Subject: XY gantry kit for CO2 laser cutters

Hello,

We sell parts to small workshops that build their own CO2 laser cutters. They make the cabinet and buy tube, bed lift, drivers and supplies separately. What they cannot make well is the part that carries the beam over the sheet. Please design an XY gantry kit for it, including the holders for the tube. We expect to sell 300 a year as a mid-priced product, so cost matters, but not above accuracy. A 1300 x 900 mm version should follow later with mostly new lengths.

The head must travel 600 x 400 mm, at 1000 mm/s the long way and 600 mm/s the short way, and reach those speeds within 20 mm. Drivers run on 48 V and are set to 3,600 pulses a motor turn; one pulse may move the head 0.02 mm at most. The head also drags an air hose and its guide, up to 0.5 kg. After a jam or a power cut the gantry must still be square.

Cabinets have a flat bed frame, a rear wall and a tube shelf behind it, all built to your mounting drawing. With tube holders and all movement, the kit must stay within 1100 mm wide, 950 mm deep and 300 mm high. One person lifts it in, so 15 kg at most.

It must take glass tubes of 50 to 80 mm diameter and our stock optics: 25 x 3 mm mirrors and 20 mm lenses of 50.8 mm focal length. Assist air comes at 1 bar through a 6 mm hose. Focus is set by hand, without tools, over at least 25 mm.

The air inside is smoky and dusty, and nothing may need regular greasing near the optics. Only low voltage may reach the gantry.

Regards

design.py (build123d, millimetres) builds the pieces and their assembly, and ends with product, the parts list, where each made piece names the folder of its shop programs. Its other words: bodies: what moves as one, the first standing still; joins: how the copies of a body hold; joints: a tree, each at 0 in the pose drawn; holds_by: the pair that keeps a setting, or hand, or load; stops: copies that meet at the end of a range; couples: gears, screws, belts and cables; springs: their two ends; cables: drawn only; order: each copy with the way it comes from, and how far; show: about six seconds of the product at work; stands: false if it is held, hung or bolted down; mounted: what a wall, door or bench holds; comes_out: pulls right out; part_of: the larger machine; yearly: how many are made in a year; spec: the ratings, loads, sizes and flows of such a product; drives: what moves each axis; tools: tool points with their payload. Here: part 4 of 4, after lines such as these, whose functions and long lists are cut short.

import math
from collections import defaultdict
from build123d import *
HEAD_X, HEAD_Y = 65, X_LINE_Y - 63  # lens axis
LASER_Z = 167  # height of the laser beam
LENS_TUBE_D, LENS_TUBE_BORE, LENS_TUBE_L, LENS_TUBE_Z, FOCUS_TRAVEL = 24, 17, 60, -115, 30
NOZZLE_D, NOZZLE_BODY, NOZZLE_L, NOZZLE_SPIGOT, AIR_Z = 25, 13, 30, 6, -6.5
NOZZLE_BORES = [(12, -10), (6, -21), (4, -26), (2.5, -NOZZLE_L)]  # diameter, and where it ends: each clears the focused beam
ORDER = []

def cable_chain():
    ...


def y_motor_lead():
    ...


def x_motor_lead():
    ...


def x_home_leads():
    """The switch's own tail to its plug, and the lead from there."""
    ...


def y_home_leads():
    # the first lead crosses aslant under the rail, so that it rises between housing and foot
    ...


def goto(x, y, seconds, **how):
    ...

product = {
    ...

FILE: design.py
    # The machine's cabinet holds supplies, controller and drivers; its stop button and lid switch drop the contactor of the 48 V supply and the laser.
    # Mains fuse, earth and the tube's high voltage stay there too: only current-limited low voltages reach the gantry, and the lid guards its open belts and couplings.
    # 48 V 7.3 A supply -> two 2-phase drivers, 4.2 A peak, set to 3 A.  24 V 2.1 A supply -> controller, and by a 0.5 A fuse the home switches.
    # Y motor: Y driver -> the stand's motor socket -> cable 1 (4 x 0.34 mm2) -> plug.  X motor: X driver -> the rail's motor socket -> cable 2 (4 x 0.34 mm2) -> plug.
    # Gantry socket, signals only: 1 is +24 V, 2 is 0 V, 5 the screens.  X home switch: input LmtX- -> pin 3 -> cable 4 -> plug -> cable 3.
    # Y home switch: input LmtY- -> pin 4 -> cable 6 -> plug -> cable 5 (all 3 x 0.14 mm2, screened).  Steppers run open-loop: no encoders, brakes or fans.
    # Nothing electric rides on the head: a red pointer goes on the cabinet's beam combiner, ahead of mirror 1, where it shares the cutting beam's path.
    "cables": [y_motor_lead(), x_motor_lead(), *x_home_leads(), *y_home_leads(), cable_chain()],
    "order": ORDER,
    "show": [{"move": {"focus": 12}, "seconds": 0.4}, goto(-280, -180, 0.7),
             *[goto(x, y, seconds, steady=True) for x, y, seconds in ((280, -180, 0.8), (280, 180, 0.7), (-280, 180, 0.8), (-280, -180, 0.7))],
             goto(-120, 0, 0.5), *[goto(x, y, 0.3, steady=True) for x, y in ((0, -120), (120, 0), (0, 120), (-120, 0))], {"move": {"x": 0, "y": 0, "focus": 0}, "seconds": 0.5}],
    "spec": {
        "grams": 12500,
        "volts": 48,
        "watts": 120,
        "mates": [["Motor plate-1", "NEMA 23"], ["Nozzle-1", "M5"]],
        "flows": [{"of": "air", "bar": 1, "bore": 2, "in": [HEAD_X - NOZZLE_D / 2 - 14, HEAD_Y, LASER_Z + LENS_TUBE_Z + AIR_Z + 16], "out": [HEAD_X, HEAD_Y, LASER_Z + LENS_TUBE_Z + NOZZLE_BORES[-2][1] + 3]}],
    },
    "stands": False,
    # held on three faces of the cabinet: feet and post on the bed frame, the Y drive on the rear wall, the tube clamps on their shelf
    "mounted": [*[f"Foot-{k}" for k in (1, 2, 3, 4)], "Stand back-1", "Post foot-1", "Clamp base-1", "Clamp base-2"],
    "part_of": "CO2 laser cutter",
}
